We ship 125 mm silicon wafers to customers' fabs and between our own clean rooms.
We need a reusable transport box with a removable cassette for 25 wafers.

1. Volume is 30,000 boxes a year. This is a mid-priced product: it protects costly goods, but we buy it by the thousand.
2. Wafers are 125 mm across, 0.625 mm thick and 18 g each, with one 42.5 mm flat that may lie at any angle. Any single wafer can be taken out with tweezers without disturbing the rest.
3. The cassette must suit our tools: slot pitch 4.76 ± 0.05 mm, first slot 14.53 ± 0.25 mm from the H-bar end face. At the wafers' centre line, slot bottoms are 126 to 128.5 mm apart and 1.5 to 1.9 mm wide.
4. Two cassettes must line up mouth to mouth, so that all wafers can be tipped across.
5. Wafers must not rattle, whichever way up the box is. Only the outer 4 mm of their faces may be touched.
6. Closed size is at most 180 × 195 × 185 mm high. Empty mass is at most 650 g.
7. Full boxes stack three high without sliding off.
8. It keeps out dust and splashes. It travels by air freight and must still open by hand on arrival.
9. Gloved hands open it without tools, at no more than 30 N per hand.
10. Wafers can be counted with the box shut.
11. It travels loaded at 5 to 43 °C. It comes apart by hand for washing in deionised water at up to 50 °C, and parts that tire can be replaced.
12. No metal, glue, lubricant or pigment.
13. The maker is an injection moulder with a clean room. It has no welding or bonding equipment, and assembly is by hand.

---

**What the wafers ask for**

Twenty-five wafers weigh 25 × 18 = 450 g. One wafer weighs 0.18 N, so little force keeps it still, but that force must reach every wafer, wherever its flat lies. With a box of about 590 g, a full one is 1.04 kg. Three high puts 20 N on the lowest; I size for one box more, 30 N.

The first choice is how the wafers lie. Flat, in a pile, they would match the tools, but the mouth would face sideways or only the top wafer could be reached. On edge, in a row under the lid, each can be drawn up alone, its weight settles it, and closing the lid can clamp it. I stand them on edge.

The tools take the cassette, so it carries all the standard sizes. The box is a tub around it, and the lid carries the clamp and the seal.

**Seats below, fingers above**

The cassette's side walls curve in at 40 degrees and touch each wafer 40 degrees either side of its lowest point. V seats there centre the edge. The slots' bottoms are 126.4 mm apart and 1.55 mm wide at the wafers' centre, and the slots flare by 5 degrees a side toward the middle, so a leaning wafer touches with its edge only.

From above, foam would shed particles. A stiff bar would press the largest wafers and leave the others loose. I give each wafer four spring fingers, 100 in all, on a separate cushion. The inner ones are 2 mm wide and 1 mm thick, the outer ones 3.7 and 1.6 mm. Their grooves are set 1.0 and 1.6 mm inside the wafer's round edge, so closing the lid bends each one by itself.

The pads lie about 8 to 11 and 36 to 39 degrees from the top. The flat spans 2 × asin(21.25/62.5) = 40 degrees. It can cover both inner pads, or both pads on one side, but never three, so two fingers at least always press the round edge. I estimate 0.9 to 1.6 N on a wafer and 25 to 35 N on the lid, still to be tested.

The cushion is HDPE: softer than the lid's material, and replaceable once it has taken a set. Its rails slide over two spines under the lid, which also stiffen the panel. Four hooks snap through eyes at the rails' ends. A tooth fixes each rail's middle and the ends are free. HDPE grows about 0.0001 per degree more than the lid, so a 30 degree rise moves an end by 61 × 0.0001 × 30 = 0.2 mm, and the eyes leave 0.7 mm.

The fingers must meet the right wafers. The cassette has 0.6 mm of play each way in the tub, so two keys in the lid enter notches in its flanges. A key enters 10 mm before the lid is down, well before the fingers bend, and cuts the lengthwise play to 0.25 mm in all.

**A seal that hardly pushes, and breathes**

The seal line is about 598 mm long. A solid strip of soft rubber squeezed by 20% under a 2.8 mm tongue, at a modulus of 2.5 MPa, would push back with 598 × 2.8 × 0.5 = 840 N. No hand latch should hold that. I use a TPE ring with a thin lip that bends instead; I estimate 5 to 8 N all round. The ring is 4 mm high and the tongue leaves it 3.2 mm, which is 20%.

Air freight is the harder case. Air leaves on the climb, and if none returned, a 25 kPa difference over 0.024 m² would hold the lid down with 600 N. So the 0.6 mm lip leans outward and vents overpressure, and at each end a 24 mm stretch, 0.35 mm thick, leans inward and admits air. If it opens at 1.5 kPa as estimated, 36 N is left to lift against, 18 N per hand.

**Latches without extra pieces**

Separate clips would add 60,000 pieces a year to mould and wash. Instead the lid's outer lip runs down at each end as a spring tab, 65 mm wide and 1.3 mm thick, with two windows that snap over catches on the body. Slits beside the tab free it up to the groove floor.

The windows overlap the catches by 1.1 mm. They sit 16 mm below the root and the fingertip pulls at 21 mm. Treated as a plain strip of PC, the tab needs 6 × 2300 × 11.9 × 1.1 / (16² × 47) = 15 N. The grip stiffens it a little, so I expect about 16 N, and about 19 MPa at the root. The rest of the lip is 1.5 mm thick; a tab of that thickness would be too stiff to open after a flight. Ramps of 20 degrees on tab and catch open it on closing. Guard ribs flank each tab, and a pocket in the body lets a fingertip in behind it.

The catches hold the lid 0.4 mm above the body's shoulder. Gasket and fingers push it up with 30 to 43 N, so at first a stack only takes load off the tabs. Once the fingers have relaxed, the lid sinks onto the shoulder, which stops it there.

**Body, lid and stacking**

The body is natural PP with 2 mm walls. It follows the cassette down to a narrow keel, and its end walls run on as legs. A hollow skirt stiffens the rim between the latches. The legs stand on the lid below, inside a ridge 1.5 mm high, and notches in them straddle four lugs.

The lid is clear PC, because natural PP is too milky to count wafers through. Its panel is 2.5 mm thick. The cassette is PP too, and its flanges stand 10 mm above the body's tongue, so that fingertips get under them. Two pins and two holes on the flanges line up a second cassette turned over on top.

**Moulding and assembly**

All five pieces are injection moulded, unfilled and uncoloured. At 30,000 a year, slides are affordable where they save a piece. The body needs two, for the latch recesses. The lid needs two, for windows, slits and the thinner tabs, plus a blade behind each hook that draws first so the hook can bend off the core. The cassette needs one at each end. The cushion's parting follows the fingers, with gaps of 1.06 mm left for steel. The gasket parts at its shoulders, clear of the sealing lip. Nothing is bought in.

Wash and dry all pieces. Press the gasket into the lid, snap the cushion onto its spines, lower the cassette into the body, load the wafers, and press the lid down until both tabs snap.

**Check against the brief**

1. Volume: suits moulds with slides. Cost: not costed; mould and piece prices have to be worked out before release.
2. Wafers: 25, any one free to lift with the lid off. Upright, they leave 4.76 − 0.625 = 4.1 mm between them for tweezers. Met as drawn; to be tried where two lean together.
3. Tool sizes: pitch 4.76 and first slot 14.53 mm at the wafers' centre, 14.35 mm at the H-bar's lower edge; bottoms 126.4 apart and 1.55 wide. Met as drawn; moulded parts must be measured. Draft widens the slots above the centre, to about 2.7 mm at the rib tops.
4. Transfer: 3.2 mm pins in 3.6 mm holes. Met for alignment; tipping the wafers across is to be tested.
5. Rattle: to be tested. HDPE relaxes; after weeks at 43 °C I expect only 0.3 to 0.5 N on a wafer. A flat over one seat lets the wafer settle by about 0.6 mm, which eases the fingers further, and on a climb the pressure inside bows the lid's panel away from them. Upside down, the fingers carry the cassette too. This is the thinnest margin: the force left with all of that at once has to be worked out, and if it can't hold wafers and cassette, the fingers need more preload. Touch: the finger grooves reach 2.4 mm onto the face. Met.
6. Size: 161 × 174 × 167.5 mm over the lugs. Mass: about 590 g. Both met.
7. Stacking: 20 N on about 390 mm² of leg is 0.05 MPa. Lugs locate the legs sideways, and the ridge stops them after 2.7 mm lengthwise. At that stop the other leg has only 0.9 mm of the lid's flat band under it. Met, with that thin margin; slow creep is to be tested.
8. Dust, splashes and opening after a flight: to be tested. It is no pressure seal, and the air it draws in on the descent isn't filtered. If that brings dust, the inlets need a filter, or the box a sealed bag for the flight.
9. Opening: about 16 N outward per hand, and friction adds up to 5 N while the lid pushes up on the catches. After a flight up to 18 N of lift may come on top, and even with friction and lift at once that makes √((16 + 5)² + 18²) = 28 N. Force goes with the cube of thickness, so tabs of 1.5 mm would need 16 × (1.5/1.3)³ = 25 N, and with the lift √(25² + 18²) = 31 N, over the limit before any friction. Thinner tabs may let go sooner in a fall, so a full box must be drop-tested too. Not shown: 28 N is within a tenth of the limit and rests on estimates. The thickest tab the mould may give must be reckoned and the inlets' opening pressure measured; if the total passes 30 N, the inlets must open sooner.
10. Counting: clear lid, and the inner fingers leave a 16 mm gap over every wafer. Met.
11. Temperature and washing: cushion and gasket pull out by hand. A tired latch tab means a new lid. Met for dismantling; travel at 5 and 43 °C and the wash are to be tested. PC must not meet alkali or ketones, which limits the cleaning agents.
12. No metal, glue, lubricant or pigment. Met.
13. Only press and snap fits, by hand. Met.

design.py (build123d, millimetres) builds the pieces and their assembly, and ends with product, the parts list, where each made piece names the folder of its shop programs. Its other words: bodies: what moves as one, the first standing still; joins: how the copies of a body hold; joints: a tree, each at 0 in the pose drawn; after: joints that move first; holds_by: the pair that keeps a setting, or hand, or load; lifts_off: kept on by its weight, or free to be pulled out; flexible: thin and springy; stops: copies that meet at the end of a range; order: each copy with the way it comes from, and how far; show: about six seconds of the product at work; comes_out: pulls right out; prop: only held or worked on; limbs: a latch, tab or flap that bends as part of its piece; carries: the load of its use; yearly: how many are made in a year; spec: the ratings, loads, sizes and flows of such a product.

FILE: design.py
"""Transport box for 25 wafers of 125 mm: body, cassette, and a lid with gasket and cushion."""
from math import cos, radians, sqrt, tan

from build123d import *


WALL, RIB, DRAFT = 2, 1.4, 0.5
SLOPE = tan(radians(DRAFT))
UPRIGHT = (Align.CENTER, Align.MIN)

# Wafer 125 (SEMI M1); its flat may lie anywhere
WAFER_R, WAFER_T, WAFER_BEVEL, FLAT, WAFER_Z = 62.5, 0.625, 0.2, 42.5, 81
FLAT_H = sqrt(WAFER_R**2 - (FLAT / 2) ** 2)

# Cassette: wafer slots 125 (SEMI E1), span, width and length at the wafer's middle
SLOTS, PITCH, FIRST_SLOT, SLOT_SPAN, SLOT_W = 25, 4.76, 14.53, 126.4, 1.55
SLOT_YS = [(i - (SLOTS - 1) / 2) * PITCH for i in range(SLOTS)]
SLOT_DEPTH, SLOT_FLARE, SEAT_W = 7, 5, 0.35
SEAT_ANGLE, KNEE_R, FOOT_X, END_STEP = 40, 40, 27, 10
CASSETTE_WALL, CASSETTE_TOP, RIB_TOP, RIBBED_Y = 1.8, 155, 149, 60.6
EAR_X, EAR_T, EAR_R, EAR_EDGE = 70, 2, 6, 1
PIN_X, PIN_Y, PIN_D, PIN_H, PIN_HOLE = 66, 67.5, 3.2, 2.5, 3.6
END_TOP, BAR_Z, BAR_H, BAR_T = 128, 70, 20, 3
FOOT_L, FOOT_RELIEF, FOOT_NOTCH = 15, 1, 4

# Body
WIDTH, LENGTH, CORNER_R = 161, 174, 21
FLOOR_Z, SKIRT_Z, SHOULDER_Z, RIM_Z = 5, 105, 136, 140
FOOT_Y = SLOT_YS[-1] + FIRST_SLOT - (WAFER_Z - FLOOR_Z) * SLOPE  # the cassette's ends, at the floor
SIDE_PLAY, END_PLAY = 0.6, 0.6
ROOM_Y = FOOT_Y + END_PLAY
MOUTH_W, MOUTH_R, LEDGE_Z = 144, 5.5, 120
LEG_W, LEG_T, LEG_R = 129, 2.1, 8
NOTCH_X, NOTCH_W, NOTCH_H = 46.5, 7, 2.2
RECESS_W, POCKET_W, POCKET_Z, GUARD_X, WEB_X = 90, 42, 107.5, 35.5, 58.5

# Rim seal, measured inward from the outline of the lid's flange
RIM_W, RIM_L, RIM_R = 159, 168, 20
LIP_T, GROOVE_W, GROOVE_R = 1.5, 4, 0.5
FUNNEL_W, FUNNEL_H, FUNNEL_ANGLE = 0.9, 1.7, 30
SEAL = LIP_T + GROOVE_W / 2
TONGUE_T, TONGUE_H, OVERTRAVEL = 3, 2.8, 0.4
GASKET_H, GASKET_BASE, GASKET_WAIST, GASKET_GRIP, SQUEEZE = 4, 2, 1, 0.2, 0.8
GASKET_LIP = (-1.6, 0.45, 0.6)  # root and tip, outward from the groove's middle, and thickness
INLET_LIP, INLET_L, INLET_TWIST = (1.6, -0.75, 0.35), 24, 5
GROOVE_Z = RIM_Z + TONGUE_H + GASKET_H - SQUEEZE
LIP_Z = RIM_Z + OVERTRAVEL

# Lid and latches
TOP_Z, LID_DRAFT, SIDE_DRAFT, RIDGE_H = 165.5, 3, 1, 1.5
LUG_Y, LUG_W, LUG_L, LUG_H = 74, 2, 7.5, 2
PANEL_W, PANEL_L, PANEL_R, PANEL_Z = 128, 138, 7, 158.5
PANEL_T = 2.5
TAB_W, TAB_T, TAB_Z, TAB_R, TAB_PLAY = 65, 1.3, 126.5, 2, 0.2
TAB_SLIT, TAB_LEAD = 1.4, 2.4
SLIT_X = (TAB_W + TAB_SLIT) / 2
TAB_Y = RIM_L / 2 - LIP_T
RECESS_Y = TAB_Y - TAB_PLAY
GRIP_TOP, GRIP_Z, GRIP_OUT = 137, 124.5, 2
CATCH_X, CATCH_Z, CATCH_W = 27.5, 130, 4.4
CATCH_OUT, CATCH_LAND, CATCH_RAMP = 1.4, 0.8, 20
WINDOW_W, WINDOW_H = 5.6, 6.5
KEY_X, KEY_L, KEY_T, KEY_Z, KEY_NOTCH_W, KEY_NOTCH_L = 70.2, 5.5, 1.8, 145, 1.85, 4

# Cushion
RAIL_X, RAIL_W, RAIL_H, RAIL_SPLAY, CUSHION_L, CUSHION_T = 26, 5.6, 10, 4, 131, 1.6
CUSHION_TOP = PANEL_Z - PANEL_T
RAIL_Z = CUSHION_TOP - RAIL_H
RAIL_FOOT = RAIL_W + 2 * RAIL_H * tan(radians(RAIL_SPLAY))
TIE_W, TIE_Z = 38, 141
FINGER_R, INNER_W, INNER_T, OUTER_W, OUTER_T = 5, 2, 1, 3.7, 1.6
INNER = [(RAIL_X - (RAIL_FOOT - INNER_T) / 2, RAIL_Z), (20.5, 142.8), (8.5, 142.5)]  # root, knee and tip
OUTER = [(RAIL_X + (RAIL_FOOT - OUTER_T) / 2, RAIL_Z), (32.5, 135), (39.5, 128.6)]
INNER_PRELOAD, OUTER_PRELOAD = 1, 1.6
PAD_L, PAD_W, PAD_SKEW, PAD_LAND, VEE_ANGLE = 3, 3.7, 0.55, 0.4, 70
SPINE_L, SPINE_T, SPINE_PLAY, SPINE_LEAD, TOOTH_L = 115, 1.7, 0.05, 0.5, 4
HOOK_Y, HOOK_W, HOOK_PLAY, BARB, BARB_H = 61, 4, 0.7, 0.3, 2.5
HOOK_X = RAIL_X + (SPINE_T - RIB) / 2


def block(width, length, radius, z0, z1, taper=DRAFT):
    """A rounded block of these sizes at z0, which narrows by its draft toward z1."""
    with BuildPart() as solid:
        with BuildSketch():
            RectangleRounded(width, length, radius)
        extrude(amount=abs(z1 - z0), taper=taper)
    return Location((0, 0, z0), (0 if z1 > z0 else 180, 0, 0)) * solid.part


def rim(inset, z0, z1, taper=DRAFT):
    """A block whose outline runs parallel to the rim."""
    return block(RIM_W - 2 * inset, RIM_L - 2 * inset, RIM_R - inset, z0, z1, taper)


def ring(inset, width, z0, z1, taper):
    """A tongue, ridge or groove that runs round the rim."""
    with BuildPart() as solid:
        add(rim(inset, z0, z1, taper))
        add(rim(inset + width - (z1 - z0) * tan(radians(taper)), z1, z0, taper), mode=Mode.SUBTRACT)
    return solid.part


def end_plane(y):
    """An upright plane at the near end, facing outward."""
    return Plane.XZ.offset(y)


def flank(grow, narrow, bottom, top):
    """Foot, throat, knee and top of a side wall that lies `grow` outside the slot bottoms, moved in by `narrow`."""
    rise = tan(radians(SEAT_ANGLE))
    apex = WAFER_Z - (WAFER_R + grow) / cos(radians(SEAT_ANGLE)) + narrow * rise
    foot = FOOT_X + grow - FLOOR_Z * SLOPE
    side = SLOT_SPAN / 2 + grow - narrow - WAFER_Z * SLOPE
    throat, knee = ((apex + x * rise) / (1 - SLOPE * rise) for x in (foot, side))
    return [(x + z * SLOPE, z) for x, z in ((foot, bottom), (foot, throat), (side, knee), (side, top))]


def trough(grow, narrow, half_length, bottom, top, taper=DRAFT, keel_r=0):
    """The keeled form that cassette and tub share; half_length holds at the floor."""
    side = flank(grow, narrow, bottom, top)
    with BuildPart() as solid:
        with BuildSketch(Plane.XZ) as section:
            Polygon(*side, *[(-x, z) for x, z in reversed(side)], align=None)
            fillet(section.vertices().group_by(Axis.Y)[2], KNEE_R + grow)
            if keel_r:
                fillet(section.vertices().sort_by(Axis.Y)[:4], keel_r)
        extrude(amount=LENGTH / 2, both=True)
        for way in (-1, 1):
            split(bisect_by=Plane((0, way * half_length, FLOOR_Z), z_dir=(0, -way, tan(radians(taper)))))
        if keel_r:
            ends = solid.faces().sort_by(Axis.Y)
            fillet((ends[0].edges() + ends[-1].edges()).filter_by_position(Axis.Z, 0, top - 1), keel_r - 0.2)
    return solid.part


def tub(wall):
    """The room for the cassette, grown by `wall`: a belly, a narrower bay at each end, and a wide mouth."""
    grow = CASSETTE_WALL + SIDE_PLAY + wall
    mouth_l = 2 * (ROOM_Y + wall + (RIM_Z - FLOOR_Z) * SLOPE)
    with BuildPart() as solid:
        for narrow, y in ((0, RIBBED_Y + SIDE_PLAY), (END_STEP, ROOM_Y)):
            add(trough(grow, narrow, y + wall, FLOOR_Z - wall, RIM_Z, keel_r=0.5 + wall))
        add(block(MOUTH_W + 2 * wall, mouth_l, MOUTH_R + wall, RIM_Z, LEDGE_Z - wall))
    return solid.part


def skirt():
    """The hollow band round the mouth, with a latch recess at each end."""
    deck, middle, root = RIM_Z - WALL, (POCKET_Z + RIM_Z) / 2, WALL + (RIM_Z - SKIRT_Z) * SLOPE
    with BuildPart() as hollow:
        add(block(WIDTH - 2 * WALL, LENGTH - 2 * WALL, CORNER_R - WALL, SKIRT_Z, SHOULDER_Z - WALL))
        add(rim(WALL, SHOULDER_Z - WALL, deck))
        with GridLocations(0, LENGTH, 1, 2):  # walls behind the recess and round the finger pocket
            add(block(RECESS_W + 2 * root, LENGTH - 2 * (RECESS_Y - root), 1, RIM_Z, SKIRT_Z), mode=Mode.SUBTRACT)
            add(block(POCKET_W + 2 * root, LENGTH - 2 * ROOM_Y, 1, RIM_Z, SKIRT_Z), mode=Mode.SUBTRACT)
        with GridLocations(2 * WEB_X, LENGTH, 2, 2):  # webs
            add(block(RIB, LENGTH - 2 * ROOM_Y, 0.5, RIM_Z, SKIRT_Z), mode=Mode.SUBTRACT)
    with BuildPart() as recess:
        with BuildSketch(end_plane(RECESS_Y)):  # finger pocket, halved by a rib, and the notch under its floor
            with Locations((0, middle)), GridLocations((POCKET_W + RIB) / 2, 0, 2, 1):
                RectangleRounded((POCKET_W - RIB) / 2, RIM_Z - POCKET_Z - 2 * WALL, 1)
            with Locations((0, SKIRT_Z)):
                RectangleRounded(POCKET_W - WALL, 2 * (POCKET_Z - SKIRT_Z), 1)
        extrude(amount=ROOM_Y - RECESS_Y, taper=1)
        with BuildSketch(Plane.XY.offset(SKIRT_Z)), Locations((0, -RECESS_Y)):
            Trapezoid(RECESS_W, LENGTH / 2 - RECESS_Y, 87, align=(Align.CENTER, Align.MAX))
        extrude(amount=RIM_Z - SKIRT_Z)
    with BuildPart() as keeper:
        with BuildSketch(end_plane(RECESS_Y)), Locations((-GUARD_X, SKIRT_Z), (GUARD_X, SKIRT_Z)):  # guard ribs
            Rectangle(WALL, deck - SKIRT_Z, align=UPRIGHT)
        extrude(amount=LENGTH / 2 - RECESS_Y, taper=2)
        with BuildSketch(Plane.YZ.offset(-CATCH_X), Plane.YZ.offset(CATCH_X)), Locations((-RECESS_Y, CATCH_Z)):  # catches
            Polygon((0, 0), (0, CATCH_LAND + CATCH_OUT / tan(radians(CATCH_RAMP))), (-CATCH_OUT, CATCH_LAND), (-CATCH_OUT, 0), align=None)
        extrude(amount=CATCH_W / 2, both=True)
    with BuildPart() as band:
        add(block(WIDTH, LENGTH, CORNER_R, SKIRT_Z, SHOULDER_Z))
        fillet(band.edges().group_by(Axis.Z)[-1], 0.5)
        add(rim(0, SHOULDER_Z, RIM_Z))
        add(hollow.part, mode=Mode.SUBTRACT)
        with PolarLocations(0, 2):
            add(recess.part, mode=Mode.SUBTRACT)
            add(keeper.part)
    return band.part


def leg():
    """An end wall's plate, with notches for the lugs of the box below."""
    height, foot_y = LEDGE_Z - WALL, ROOM_Y + WALL - FLOOR_Z * SLOPE - LEG_T / 2
    with BuildPart() as plate:
        with BuildSketch(Plane.XZ) as outline:
            Trapezoid(LEG_W + 2 * height * SLOPE, height, 90 + DRAFT, align=UPRIGHT)
            fillet(outline.vertices().group_by(Axis.Y)[0], LEG_R)
            with GridLocations(NOTCH_X, 0, 3, 1):
                Trapezoid(NOTCH_W, NOTCH_H, 50, align=UPRIGHT, mode=Mode.SUBTRACT)
        extrude(amount=LENGTH / 2)
        with BuildSketch(Plane.YZ), Locations((-foot_y, 0)):
            Trapezoid(LEG_T + 2 * height * SLOPE, height, 90 + DRAFT, align=UPRIGHT)
        extrude(amount=WIDTH / 2, both=True, mode=Mode.INTERSECT)
    return plate.part


def make_body():
    plate = leg()
    with BuildPart() as body:
        add(skirt())
        add(tub(WALL))
        with PolarLocations(0, 2):
            add(plate)
        add(tub(0), mode=Mode.SUBTRACT)
        add(ring(SEAL - TONGUE_T / 2, TONGUE_T, RIM_Z, RIM_Z + TONGUE_H, 2))  # sealing tongue
    return body.part


def latch_tab():
    """The lid's outer lip runs on down as a spring tab, with two windows and a hollow, ribbed grip."""
    with BuildPart() as tab:
        with BuildSketch(end_plane(TAB_Y)) as outline:
            with Locations((0, TAB_Z)):
                Trapezoid(TAB_W, LIP_Z - TAB_Z, 91, align=UPRIGHT)
            fillet(outline.vertices().group_by(Axis.Y)[0], TAB_R)
            with Locations((-CATCH_X, CATCH_Z), (CATCH_X, CATCH_Z)):
                RectangleRounded(WINDOW_W, WINDOW_H, 0.4, align=UPRIGHT, mode=Mode.SUBTRACT)
        extrude(amount=TAB_T)
        draft(tab.faces().sort_by(Axis.Y)[0], Plane.XY.offset(LIP_Z), DRAFT)
        with Locations((0, -TAB_Y)):
            add(block(POCKET_W, 2 * (GRIP_OUT + LIP_T), LIP_T, GRIP_Z, GRIP_TOP))
            add(block(RIB, LENGTH - 2 * TAB_Y, 0.4, GRIP_Z, GRIP_TOP))
            add(block(POCKET_W - 2 * LIP_T, 2 * GRIP_OUT, 0.5, GRIP_Z, GRIP_TOP - LIP_T), mode=Mode.SUBTRACT)
        split(bisect_by=Plane((0, -TAB_Y, LIP_Z), z_dir=(0, -1, SLOPE)))
        split(bisect_by=Plane((0, -TAB_Y, TAB_Z + TAB_LEAD), z_dir=(0, -1, tan(radians(CATCH_RAMP)))))  # lead-in
    return tab.part


def spine(length, play):
    """A rib that stiffens the panel and keeps a rail from twisting, or with `play` its groove. A tooth locates the rail's middle."""
    with BuildPart() as rib:
        with BuildSketch(Plane.YZ), Locations((0, RAIL_Z + CUSHION_T - play)):
            Rectangle(length, RAIL_H, align=UPRIGHT)
            Trapezoid(TOOTH_L + play, CUSHION_T, 110, align=(Align.CENTER, Align.MAX))
        extrude(amount=SPINE_T, both=True)
        add(block(SPINE_T + play, length, 0.4, CUSHION_TOP, RAIL_Z), mode=Mode.INTERSECT)
    return rib.part


def hook():
    """It snaps under a rail's end. The barb's back slopes at 45 degrees, so that the cushion pulls out for washing."""
    face = RIB / 2 - RAIL_H * SLOPE
    with BuildPart() as arm:
        with BuildSketch(Plane.XZ), Locations((face, RAIL_Z)):
            Polygon((-face, face), (-face, -BARB_H), (-face / 2, -BARB_H), (BARB, -2 * BARB), (BARB, -BARB), align=None)
        extrude(amount=HOOK_W / 2 - 0.5, both=True)
        add(block(RIB, HOOK_W, 0.4, CUSHION_TOP, RAIL_Z - BARB_H))
        split(bisect_by=Plane((face / 2, 0, RAIL_Z - BARB_H), z_dir=(2 * BARB - BARB_H, 0, BARB + face / 2)))
    return arm.part


def make_lid():
    side, flange_z = LIP_T + GROOVE_W, GROOVE_Z + WALL
    top_inset = side + (TOP_Z - flange_z) * tan(radians(SIDE_DRAFT))
    with BuildPart() as well:  # the sunk panel, from above
        add(block(PANEL_W, PANEL_L, PANEL_R, TOP_Z, PANEL_Z, LID_DRAFT))
        fillet(well.edges().group_by(Axis.Z)[0], 1)
    with BuildPart() as room:
        add(rim(side + WALL, flange_z, TOP_Z - WALL, SIDE_DRAFT))
        add(block(PANEL_W + 2 * WALL, PANEL_L + 2 * WALL, PANEL_R + WALL, TOP_Z, CUSHION_TOP, LID_DRAFT), mode=Mode.SUBTRACT)
        fillet(room.edges().filter_by_position(Axis.Z, CUSHION_TOP - 0.1, CUSHION_TOP + 0.1), 1 + WALL)
        fillet(room.edges().group_by(Axis.Z)[-1], 0.5)
        add(rim(side + WALL - (flange_z - LIP_Z) * SLOPE, LIP_Z, flange_z))
    with BuildPart() as slits:  # they free the tab up to the flange; between them the lip is as thin as the tab
        with BuildSketch(end_plane(TAB_Y)), Locations((0, LIP_Z)):
            Rectangle(2 * SLIT_X, GROOVE_Z - LIP_Z - 0.1, align=UPRIGHT)
        extrude(amount=LIP_T)
        add(rim(LIP_T - TAB_T, LIP_Z, GROOVE_Z), mode=Mode.SUBTRACT)
        with BuildSketch(end_plane(TAB_Y - 1)) as outline:
            with Locations((-SLIT_X, LIP_Z), (SLIT_X, LIP_Z)):
                Trapezoid(TAB_SLIT, GROOVE_Z - LIP_Z - 0.1, 89, align=UPRIGHT)
            fillet(outline.vertices().group_by(Axis.Y)[-1], GROOVE_R)
        extrude(amount=LIP_T + 1)
    with BuildPart() as groove:  # for the gasket; its funnel finds the tongue and spares the tabs
        add(ring(LIP_T - FUNNEL_W, GROOVE_W + 2 * FUNNEL_W, LIP_Z, LIP_Z + FUNNEL_H, FUNNEL_ANGLE))
        with Locations((0, -RIM_L / 2, LIP_Z), (0, RIM_L / 2, LIP_Z)):
            Box(2 * SLIT_X, 2 * SEAL, 2 * FUNNEL_H, mode=Mode.SUBTRACT)
        add(ring(LIP_T, GROOVE_W, LIP_Z, GROOVE_Z, DRAFT))
        fillet(groove.edges().group_by(Axis.Z)[-1], GROOVE_R)
    with BuildPart() as key:  # it enters the cassette's flange and lines the slots up before the fingers meet the wafers
        with Locations((KEY_X, 0)):
            add(block(KEY_L, KEY_T, 0.8, TOP_Z - WALL / 2, KEY_Z))
        fillet(key.edges().group_by(Axis.Z)[0], 0.5)
    lug, tab = block(LUG_W, LUG_L, 0.6, TOP_Z, TOP_Z + LUG_H, LID_DRAFT), latch_tab()
    rib, clip = spine(SPINE_L, 0), hook()
    with BuildPart() as lid:
        add(rim(0, LIP_Z, flange_z))
        fillet(lid.edges().group_by(Axis.Z)[-1], WALL)
        add(rim(side, flange_z, TOP_Z, SIDE_DRAFT))
        fillet(lid.faces().filter_by(Axis.Z).sort_by(Axis.Z)[1].inner_wires()[0].edges(), WALL / 2)
        add(well.part, mode=Mode.SUBTRACT)
        fillet(lid.faces().sort_by(Axis.Z)[-1].inner_wires()[0].edges(), 1)
        add(room.part, mode=Mode.SUBTRACT)
        add(groove.part, mode=Mode.SUBTRACT)
        add(ring(top_inset, WALL, TOP_Z, TOP_Z + RIDGE_H, LID_DRAFT))  # stacking ridge
        fillet(lid.edges().group_by(Axis.Z)[-1], 0.6)
        with GridLocations(2 * NOTCH_X, 2 * LUG_Y, 2, 2):
            add(lug)
        with PolarLocations(0, 2):
            add(slits.part, mode=Mode.SUBTRACT)
            add([tab, key.part])
            with Locations((RAIL_X, 0)):
                add(rib)
            with Locations((HOOK_X, -HOOK_Y), (HOOK_X, HOOK_Y)):
                add(clip)
    return lid.part


def lip_section(plane, root, tip, thickness):
    """The gasket's slanted lip, with a round tip."""
    with BuildSketch(plane) as section:
        SlotArc(Edge.make_line((root, -GASKET_BASE), (tip, thickness / 2 - GASKET_H)), thickness)
    return section.sketch.face()


def make_gasket():  # polyolefin elastomer of 50 Shore A, drawn unsqueezed
    """The groove's walls grip its base. Its lip leans outward and lets overpressure out; at each latch
    it twists over into a thin stretch that leans inward and lets air back in at 1 to 1.5 kPa."""
    back, shoulder, foot = GROOVE_W / 2 - GROOVE_R, GROOVE_W / 2 + GASKET_GRIP, GROOVE_W / 2 - GASKET_GRIP
    side = [(foot, -GASKET_BASE), (shoulder, -GASKET_WAIST), (back, 0)]
    x, y, start = RIM_W / 2 - SEAL, RIM_L / 2 - SEAL, INLET_L / 2 + INLET_TWIST
    stations = [(-start, GASKET_LIP), (-INLET_L / 2, INLET_LIP), (INLET_L / 2, INLET_LIP), (start, GASKET_LIP)]
    sections = [lip_section(Plane.YZ.offset(at).shift_origin((at, y, 0)), *sizes) for at, sizes in stations]
    with BuildPart() as lip:
        with BuildLine() as path:
            FilletPolyline((start, y), (x, y), (x, -y), (start, -y), radius=RIM_R - SEAL)
        sweep(sections[-1], path.wire())
        loft(sections, ruled=True)
    with BuildPart() as gasket:
        with BuildSketch(mode=Mode.PRIVATE) as loop:
            RectangleRounded(2 * x, 2 * y, RIM_R - SEAL)
        with BuildSketch(Plane.XZ), Locations((x, 0)):
            Polygon(*side, *[(-across, z) for across, z in reversed(side)], align=None)
        sweep(path=loop.wire())
        with PolarLocations(0, 2):
            add(lip.part)
    return gasket.part


def pad(heel, tip, radius):
    """The V groove under a finger's end, with its floor at `radius` from the wafer's centre.
    It is skewed, so that one flank at its heel and the other at its tip reach out for a leaning wafer."""
    spread, half = tan(radians(VEE_ANGLE / 2)), (PAD_W - WAFER_T) / 2 - PAD_LAND
    start, end = (Vector(at.X, 0, WAFER_Z + sqrt(radius**2 - at.X**2)) for at in (heel, tip))
    with BuildPart() as vee:
        for way in (-1, 1):
            with BuildSketch(Plane.XZ):
                Polygon(heel, (heel.X, start.Z - (half - way * PAD_SKEW) / spread),
                        (tip.X, end.Z - (half + way * PAD_SKEW) / spread), tip, align=None)
            extrude(amount=PITCH, dir=(0, way, 0))
        with BuildSketch(Plane.YZ.offset(start.X)), Locations((0, start.Z - PITCH)):
            Trapezoid(WAFER_T + 2 * PITCH * spread, PITCH, 90 - VEE_ANGLE / 2, align=UPRIGHT)
        extrude(amount=2 * PAD_L, dir=(end - start).normalized(), both=True, mode=Mode.SUBTRACT)
    return vee.part


def finger(path, width, thickness, preload):
    """A spring finger, drawn unbent: the V groove of its pad lies `preload` inside the wafer's round edge."""
    root, knee, tip = map(Vector, path)
    back = (knee - tip) / abs(tip.X - knee.X)
    heel = tip + back * PAD_L
    vee = pad(heel, tip, WAFER_R - preload)
    stations = [(root + back * 2, 0, width), (heel + back * 2.5, 0, width)]
    stations += [(tip + back * run, PAD_SKEW * (1 - 2 * run / PAD_L), PAD_W) for run in (PAD_L + 0.3, -1)]
    plan = sorted((at.X, y, w / 2 - (at.Y - LEDGE_Z) * SLOPE) for at, y, w in stations)
    with BuildPart() as strip:
        with BuildSketch(Plane.XY.offset(LEDGE_Z)):
            Polygon(*[(x, y - half) for x, y, half in plan], *[(x, y + half) for x, y, half in reversed(plan)], align=None)
        extrude(amount=CUSHION_TOP - LEDGE_Z)
        draft(strip.faces().filter_by(Axis.Z, reverse=True), Plane.XY.offset(LEDGE_Z), -DRAFT)
    with BuildPart() as spring:
        with BuildSketch(Plane.XZ):
            with BuildLine():
                FilletPolyline(root + (root - knee).normalized() * thickness / 2, knee, tip, radius=FINGER_R)
                offset(amount=thickness / 2)
            make_face()
        extrude(amount=PITCH, both=True)
        add(vee)
        add(strip.part, mode=Mode.INTERSECT)
    return spring.part


def make_cushion():
    """The outer fingers straddle a flat that lies on top; however it is turned, two fingers at least press the round edge."""
    side = [(TIE_W / 2, TIE_Z), (RAIL_X, RAIL_Z), (RAIL_X, CUSHION_TOP - CUSHION_T)]
    with BuildPart() as tie:
        with BuildSketch(end_plane(CUSHION_L / 2 - CUSHION_T)):
            Polygon(*side, *[(-x, z) for x, z in reversed(side)], align=None)
        extrude(amount=CUSHION_T)
        draft(tie.faces().filter_by(Axis.Y), Plane.XY.offset(TIE_Z), DRAFT)
    with BuildPart() as rail:
        with BuildSketch(Plane.XZ) as section:
            with Locations((RAIL_X, RAIL_Z)):
                Trapezoid(RAIL_FOOT, RAIL_H, 90 - RAIL_SPLAY, align=UPRIGHT)
            fillet(section.vertices().group_by(Axis.Y)[-1], 0.8)
            with Locations((RAIL_X, CUSHION_TOP)):
                Trapezoid(SPINE_T + 4 * SPINE_LEAD, 2 * SPINE_LEAD, 135, mode=Mode.SUBTRACT)
        extrude(amount=CUSHION_L / 2, both=True)
        draft(rail.faces().filter_by(Axis.Y), Plane.XY.offset(TIE_Z), DRAFT)
    fingers = [finger(INNER, INNER_W, INNER_T, INNER_PRELOAD), finger(OUTER, OUTER_W, OUTER_T, OUTER_PRELOAD)]
    groove = spine(2 * HOOK_Y, SPINE_PLAY)
    eye = block(RIB + SPINE_PLAY + HOOK_PLAY, HOOK_W + 2 * HOOK_PLAY, 0.6, CUSHION_TOP, RAIL_Z)
    with BuildPart() as cushion:
        with PolarLocations(0, 2):
            add([rail.part, tie.part])
            with GridLocations(0, PITCH, 1, SLOTS):
                add(fingers)
            with Locations((RAIL_X, 0)):
                add(groove, mode=Mode.SUBTRACT)
            with Locations((HOOK_X - HOOK_PLAY / 2, 0)), GridLocations(0, 2 * HOOK_Y, 1, 2):  # room for the hooks to bend and the rail to grow
                add(eye, mode=Mode.SUBTRACT)
    return cushion.part


def slot():
    """One side's slot: it flares toward the wafer's middle, opens upward by its draft, and has a V seat that centres the wafer's foot."""
    _, throat, knee, top = flank(0, 0, FLOOR_Z, CASSETTE_TOP)
    depth = SLOT_DEPTH + END_STEP
    flare = depth * tan(radians(SLOT_FLARE))
    seat = Plane((throat[0], 0, throat[1]), x_dir=(0, 1, 0), z_dir=(1, 0, tan(radians(SEAT_ANGLE))))
    with BuildPart() as cut:
        for (x, z), drafted in ((throat, 0), (knee, 1), (top, 1)):
            half = SLOT_W / 2 + drafted * (z - WAFER_Z) * SLOPE  # wider above the wafer's middle
            with BuildSketch(Plane.XY.offset(z)):
                Polygon((x, -half), (x, half), (x - depth, half + flare), (x - depth, -half - flare), align=None)
        loft(ruled=True)
        add(trough(0, 0, PITCH, FLOOR_Z, CASSETTE_TOP, 0), mode=Mode.INTERSECT)
        with BuildSketch(seat):
            Trapezoid(SEAT_W + 2 * CASSETTE_TOP * tan(radians(VEE_ANGLE / 2)), CASSETTE_TOP, 90 + VEE_ANGLE / 2, align=UPRIGHT)
        extrude(amount=CASSETTE_TOP, both=True, mode=Mode.INTERSECT)
    return cut.part


def end_y(z):
    """The cassette's ends lean as the slots' flanks do: stood on its H-bar, it has level shelves."""
    return FOOT_Y + (z - FLOOR_Z) * SLOPE


def make_cassette():
    groove, ear_z = slot(), CASSETTE_TOP - EAR_T
    with BuildPart() as room:
        with BuildSketch(Plane.XZ), Locations((0, RIB_TOP)):  # the ribs' tops lead the wafer in
            Trapezoid(SLOT_SPAN + 2 * SLOT_DEPTH, 2 * SLOT_DEPTH, 135)
        extrude(amount=FOOT_Y, both=True)
        add(trough(0, 0, SLOT_YS[-1], FLOOR_Z, CASSETTE_TOP, 0), mode=Mode.INTERSECT)
        add(trough(0, SLOT_DEPTH, SLOT_YS[-1], FLOOR_Z, CASSETTE_TOP, 0))
        add(trough(0, END_STEP, FOOT_Y + WALL, FLOOR_Z, CASSETTE_TOP))
        with BuildSketch(Plane.YZ):  # the closed end, and the H-bar
            for way, thickness, z0, z1 in ((-1, CASSETTE_WALL, FLOOR_Z, END_TOP), (1, BAR_T, BAR_Z + BAR_H / 2, BAR_Z - BAR_H / 2)):
                Polygon(*[(way * (end_y(z) + out), z) for z, out in ((z0, WALL), (z0, -thickness), (z1, -thickness), (z1, WALL))], align=None)
        extrude(amount=EAR_X, both=True, mode=Mode.SUBTRACT)
    with BuildPart() as cassette:
        add(trough(CASSETTE_WALL, 0, RIBBED_Y, FLOOR_Z, CASSETTE_TOP))
        add(trough(CASSETTE_WALL, END_STEP, FOOT_Y, FLOOR_Z, ear_z))
        add(block(2 * EAR_X, 2 * end_y(ear_z), EAR_R, ear_z, CASSETTE_TOP, 0))  # lifting flanges, a finger above the rim
        fillet(cassette.edges().group_by(Axis.Z)[-1], EAR_EDGE)
        add(room.part, mode=Mode.SUBTRACT)
        with BuildSketch(Plane.YZ.offset(-EAR_X), Plane.YZ.offset(EAR_X)), Locations((0, CASSETTE_TOP - EAR_T)):  # for the lid's keys
            Trapezoid(KEY_NOTCH_W + 2 * EAR_T * tan(radians(CATCH_RAMP)), EAR_T, 90 + CATCH_RAMP, align=UPRIGHT)
        extrude(amount=KEY_NOTCH_L, both=True, mode=Mode.SUBTRACT)
        with GridLocations(0, PITCH, 1, SLOTS), PolarLocations(0, 2):
            add(groove, mode=Mode.SUBTRACT)
        with BuildSketch(Plane.YZ), Locations((0, FLOOR_Z)):  # four feet and a locating notch
            Trapezoid(2 * (FOOT_Y - FOOT_L), FOOT_RELIEF, 30, align=UPRIGHT)
            Trapezoid(2 * FOOT_NOTCH, FOOT_NOTCH, 60, align=UPRIGHT)
        extrude(amount=EAR_X, both=True, mode=Mode.SUBTRACT)
        with Locations((-PIN_X, -PIN_Y, CASSETTE_TOP), (-PIN_X, PIN_Y, CASSETTE_TOP)):  # transfer pins and holes
            Cone(PIN_D / 2, PIN_D / 2 - 0.3, PIN_H, align=(Align.CENTER, Align.CENTER, Align.MIN))
        with Locations((PIN_X, -PIN_Y, CASSETTE_TOP), (PIN_X, PIN_Y, CASSETTE_TOP)):
            Hole(PIN_HOLE / 2, EAR_T)
    return cassette.part


def make_wafer():
    with BuildPart() as wafer:
        with BuildSketch(Plane.XZ):
            Circle(WAFER_R)
            split(bisect_by=Plane.XZ.offset(-FLAT_H))
        extrude(amount=WAFER_T / 2, both=True)
        chamfer(wafer.faces().filter_by(Axis.Y).edges(), WAFER_BEVEL)  # the edge is ground round
    return wafer.part


if __name__ == "__main__":
    wafer = make_wafer()
    assembly = Compound(children=[
        Location((0, 0, 0)) * make_body(),  # Body-1
        Location((0, 0, 0)) * make_cassette(),  # Cassette-1
        Location((0, 0, 0)) * make_lid(),  # Lid-1
        Location((0, 0, GROOVE_Z)) * make_gasket(),  # Gasket-1
        Location((0, 0, 0)) * make_cushion(),  # Cushion-1
        *[Location((0, y, WAFER_Z)) * wafer for y in SLOT_YS],  # Wafer
    ])

WAFERS = [f"Wafer-{i + 1}" for i in range(SLOTS)]
UP, DOWN = [0, 0, 1], [0, 0, -1]
TAB_SWING, LID_OFF = 5.3, 200  # a tab lets go at 4 degrees
UNLATCHED = {"near latch": TAB_SWING, "far latch": TAB_SWING}
LATCHED = {"near latch": 0, "far latch": 0}

product = {
    "name": "Wafer transport box with cassette, 125 mm",
    "yearly": 30000,
    "pieces": {
        "Body": {"folder": "body", "material": "PP", "finish": "frosted clear plastic"},  # milky natural PP, like the cassette
        "Cassette": {"folder": "cassette", "material": "PP", "finish": "translucent white plastic"},
        "Lid": {"folder": "lid", "material": "PC", "finish": "clear"},
        "Gasket": {"folder": "gasket", "material": "TPE", "finish": "white plastic"},
        # only its 100 fingers flex; rails and ties are stiff
        "Cushion": {"folder": "cushion", "material": "HDPE", "finish": "translucent white plastic", "flexible": True},
        "Wafer": {"bought": "silicon wafer 125 x 0.625", "material": "silicon", "finish": "#3a3a4c polished silicon", "grams": 18, "prop": True},
    },
    "bodies": {"body": ["Body-1"], "lid": ["Lid-1", "Gasket-1", "Cushion-1"], "cassette": ["Cassette-1", *WAFERS[1:]], "wafer": WAFERS[:1]},
    "joins": [["Gasket-1", "Lid-1", "press"], ["Cushion-1", "Lid-1", "snap"], *[[w, "Cassette-1", "rests"] for w in WAFERS[1:]]],
    "limbs": [  # leaf springs that snap over the catches and hold the lid shut; they bend along their length
        {"name": "near latch", "of": "Lid-1", "box": [[-SLIT_X, -LENGTH, SKIRT_Z], [SLIT_X, -RECESS_Y, GROOVE_Z]],
         "at": [0, -TAB_Y - TAB_T / 2, GROOVE_Z], "axis": [-1, 0, 0], "range": [0, TAB_SWING]},
        {"name": "far latch", "of": "Lid-1", "box": [[-SLIT_X, RECESS_Y, SKIRT_Z], [SLIT_X, LENGTH, GROOVE_Z]],
         "at": [0, TAB_Y + TAB_T / 2, GROOVE_Z], "axis": [1, 0, 0], "range": [0, TAB_SWING]},
    ],
    "joints": [
        {"name": "lid", "type": "slide", "on": "body", "moves": "lid", "at": [0, 0, RIM_Z], "axis": UP, "range": [0, LID_OFF],
         "comes_out": True, "holds_by": "hand", "after": UNLATCHED},
        {"name": "cassette", "type": "slide", "on": "body", "moves": "cassette", "at": [0, 0, FLOOR_Z], "axis": UP, "range": [0, CASSETTE_TOP],
         "comes_out": True, "holds_by": "hand", "after": {"lid": LID_OFF}},
        {"name": "wafer", "type": "slide", "on": "cassette", "moves": "wafer", "at": [0, SLOT_YS[0], WAFER_Z], "axis": UP, "range": [0, CASSETTE_TOP],
         "comes_out": True, "lifts_off": True, "after": {"lid": LID_OFF}},
    ],
    "stops": [{"joint": "cassette", "at": 0, "between": ["Cassette-1", "Body-1"]}, {"joint": "wafer", "at": 0, "between": ["Wafer-1", "Cassette-1"]}],
    "order": [
        {"put": ["Body-1"]},
        {"put": ["Cassette-1"], "from": UP, "travel": CASSETTE_TOP},
        {"put": WAFERS, "from": UP, "travel": CASSETTE_TOP},
        {"group": "cover", "steps": [{"put": ["Lid-1"]}, {"put": ["Gasket-1"], "from": DOWN, "travel": 30}, {"put": ["Cushion-1"], "from": DOWN, "travel": 40}]},
        {"put": ["@cover"], "from": UP, "travel": 40},
    ],
    "show": [
        {"move": UNLATCHED, "seconds": 0.5},
        {"move": {"lid": LID_OFF}, "seconds": 1},
        {"move": {"cassette": 80}, "seconds": 1},
        {"move": {"wafer": 90}, "seconds": 1},
        {"move": {"wafer": 0, "cassette": 0}, "seconds": 1.2},
        {"move": {"lid": 0}, "seconds": 1},
        {"move": LATCHED, "seconds": 0.3},
    ],
    "carries": [{"on": ["Lid-1"], "newtons": 30}],  # three full boxes
    "spec": {"size": [WIDTH, LENGTH, TOP_Z + LUG_H], "wafer": 125, "range_c": [5, 43], "grams": 590,  # empty
             "mates": [["Cassette-1", "wafer slots 125"], ["Wafer-1", "wafer 125"]]},
}
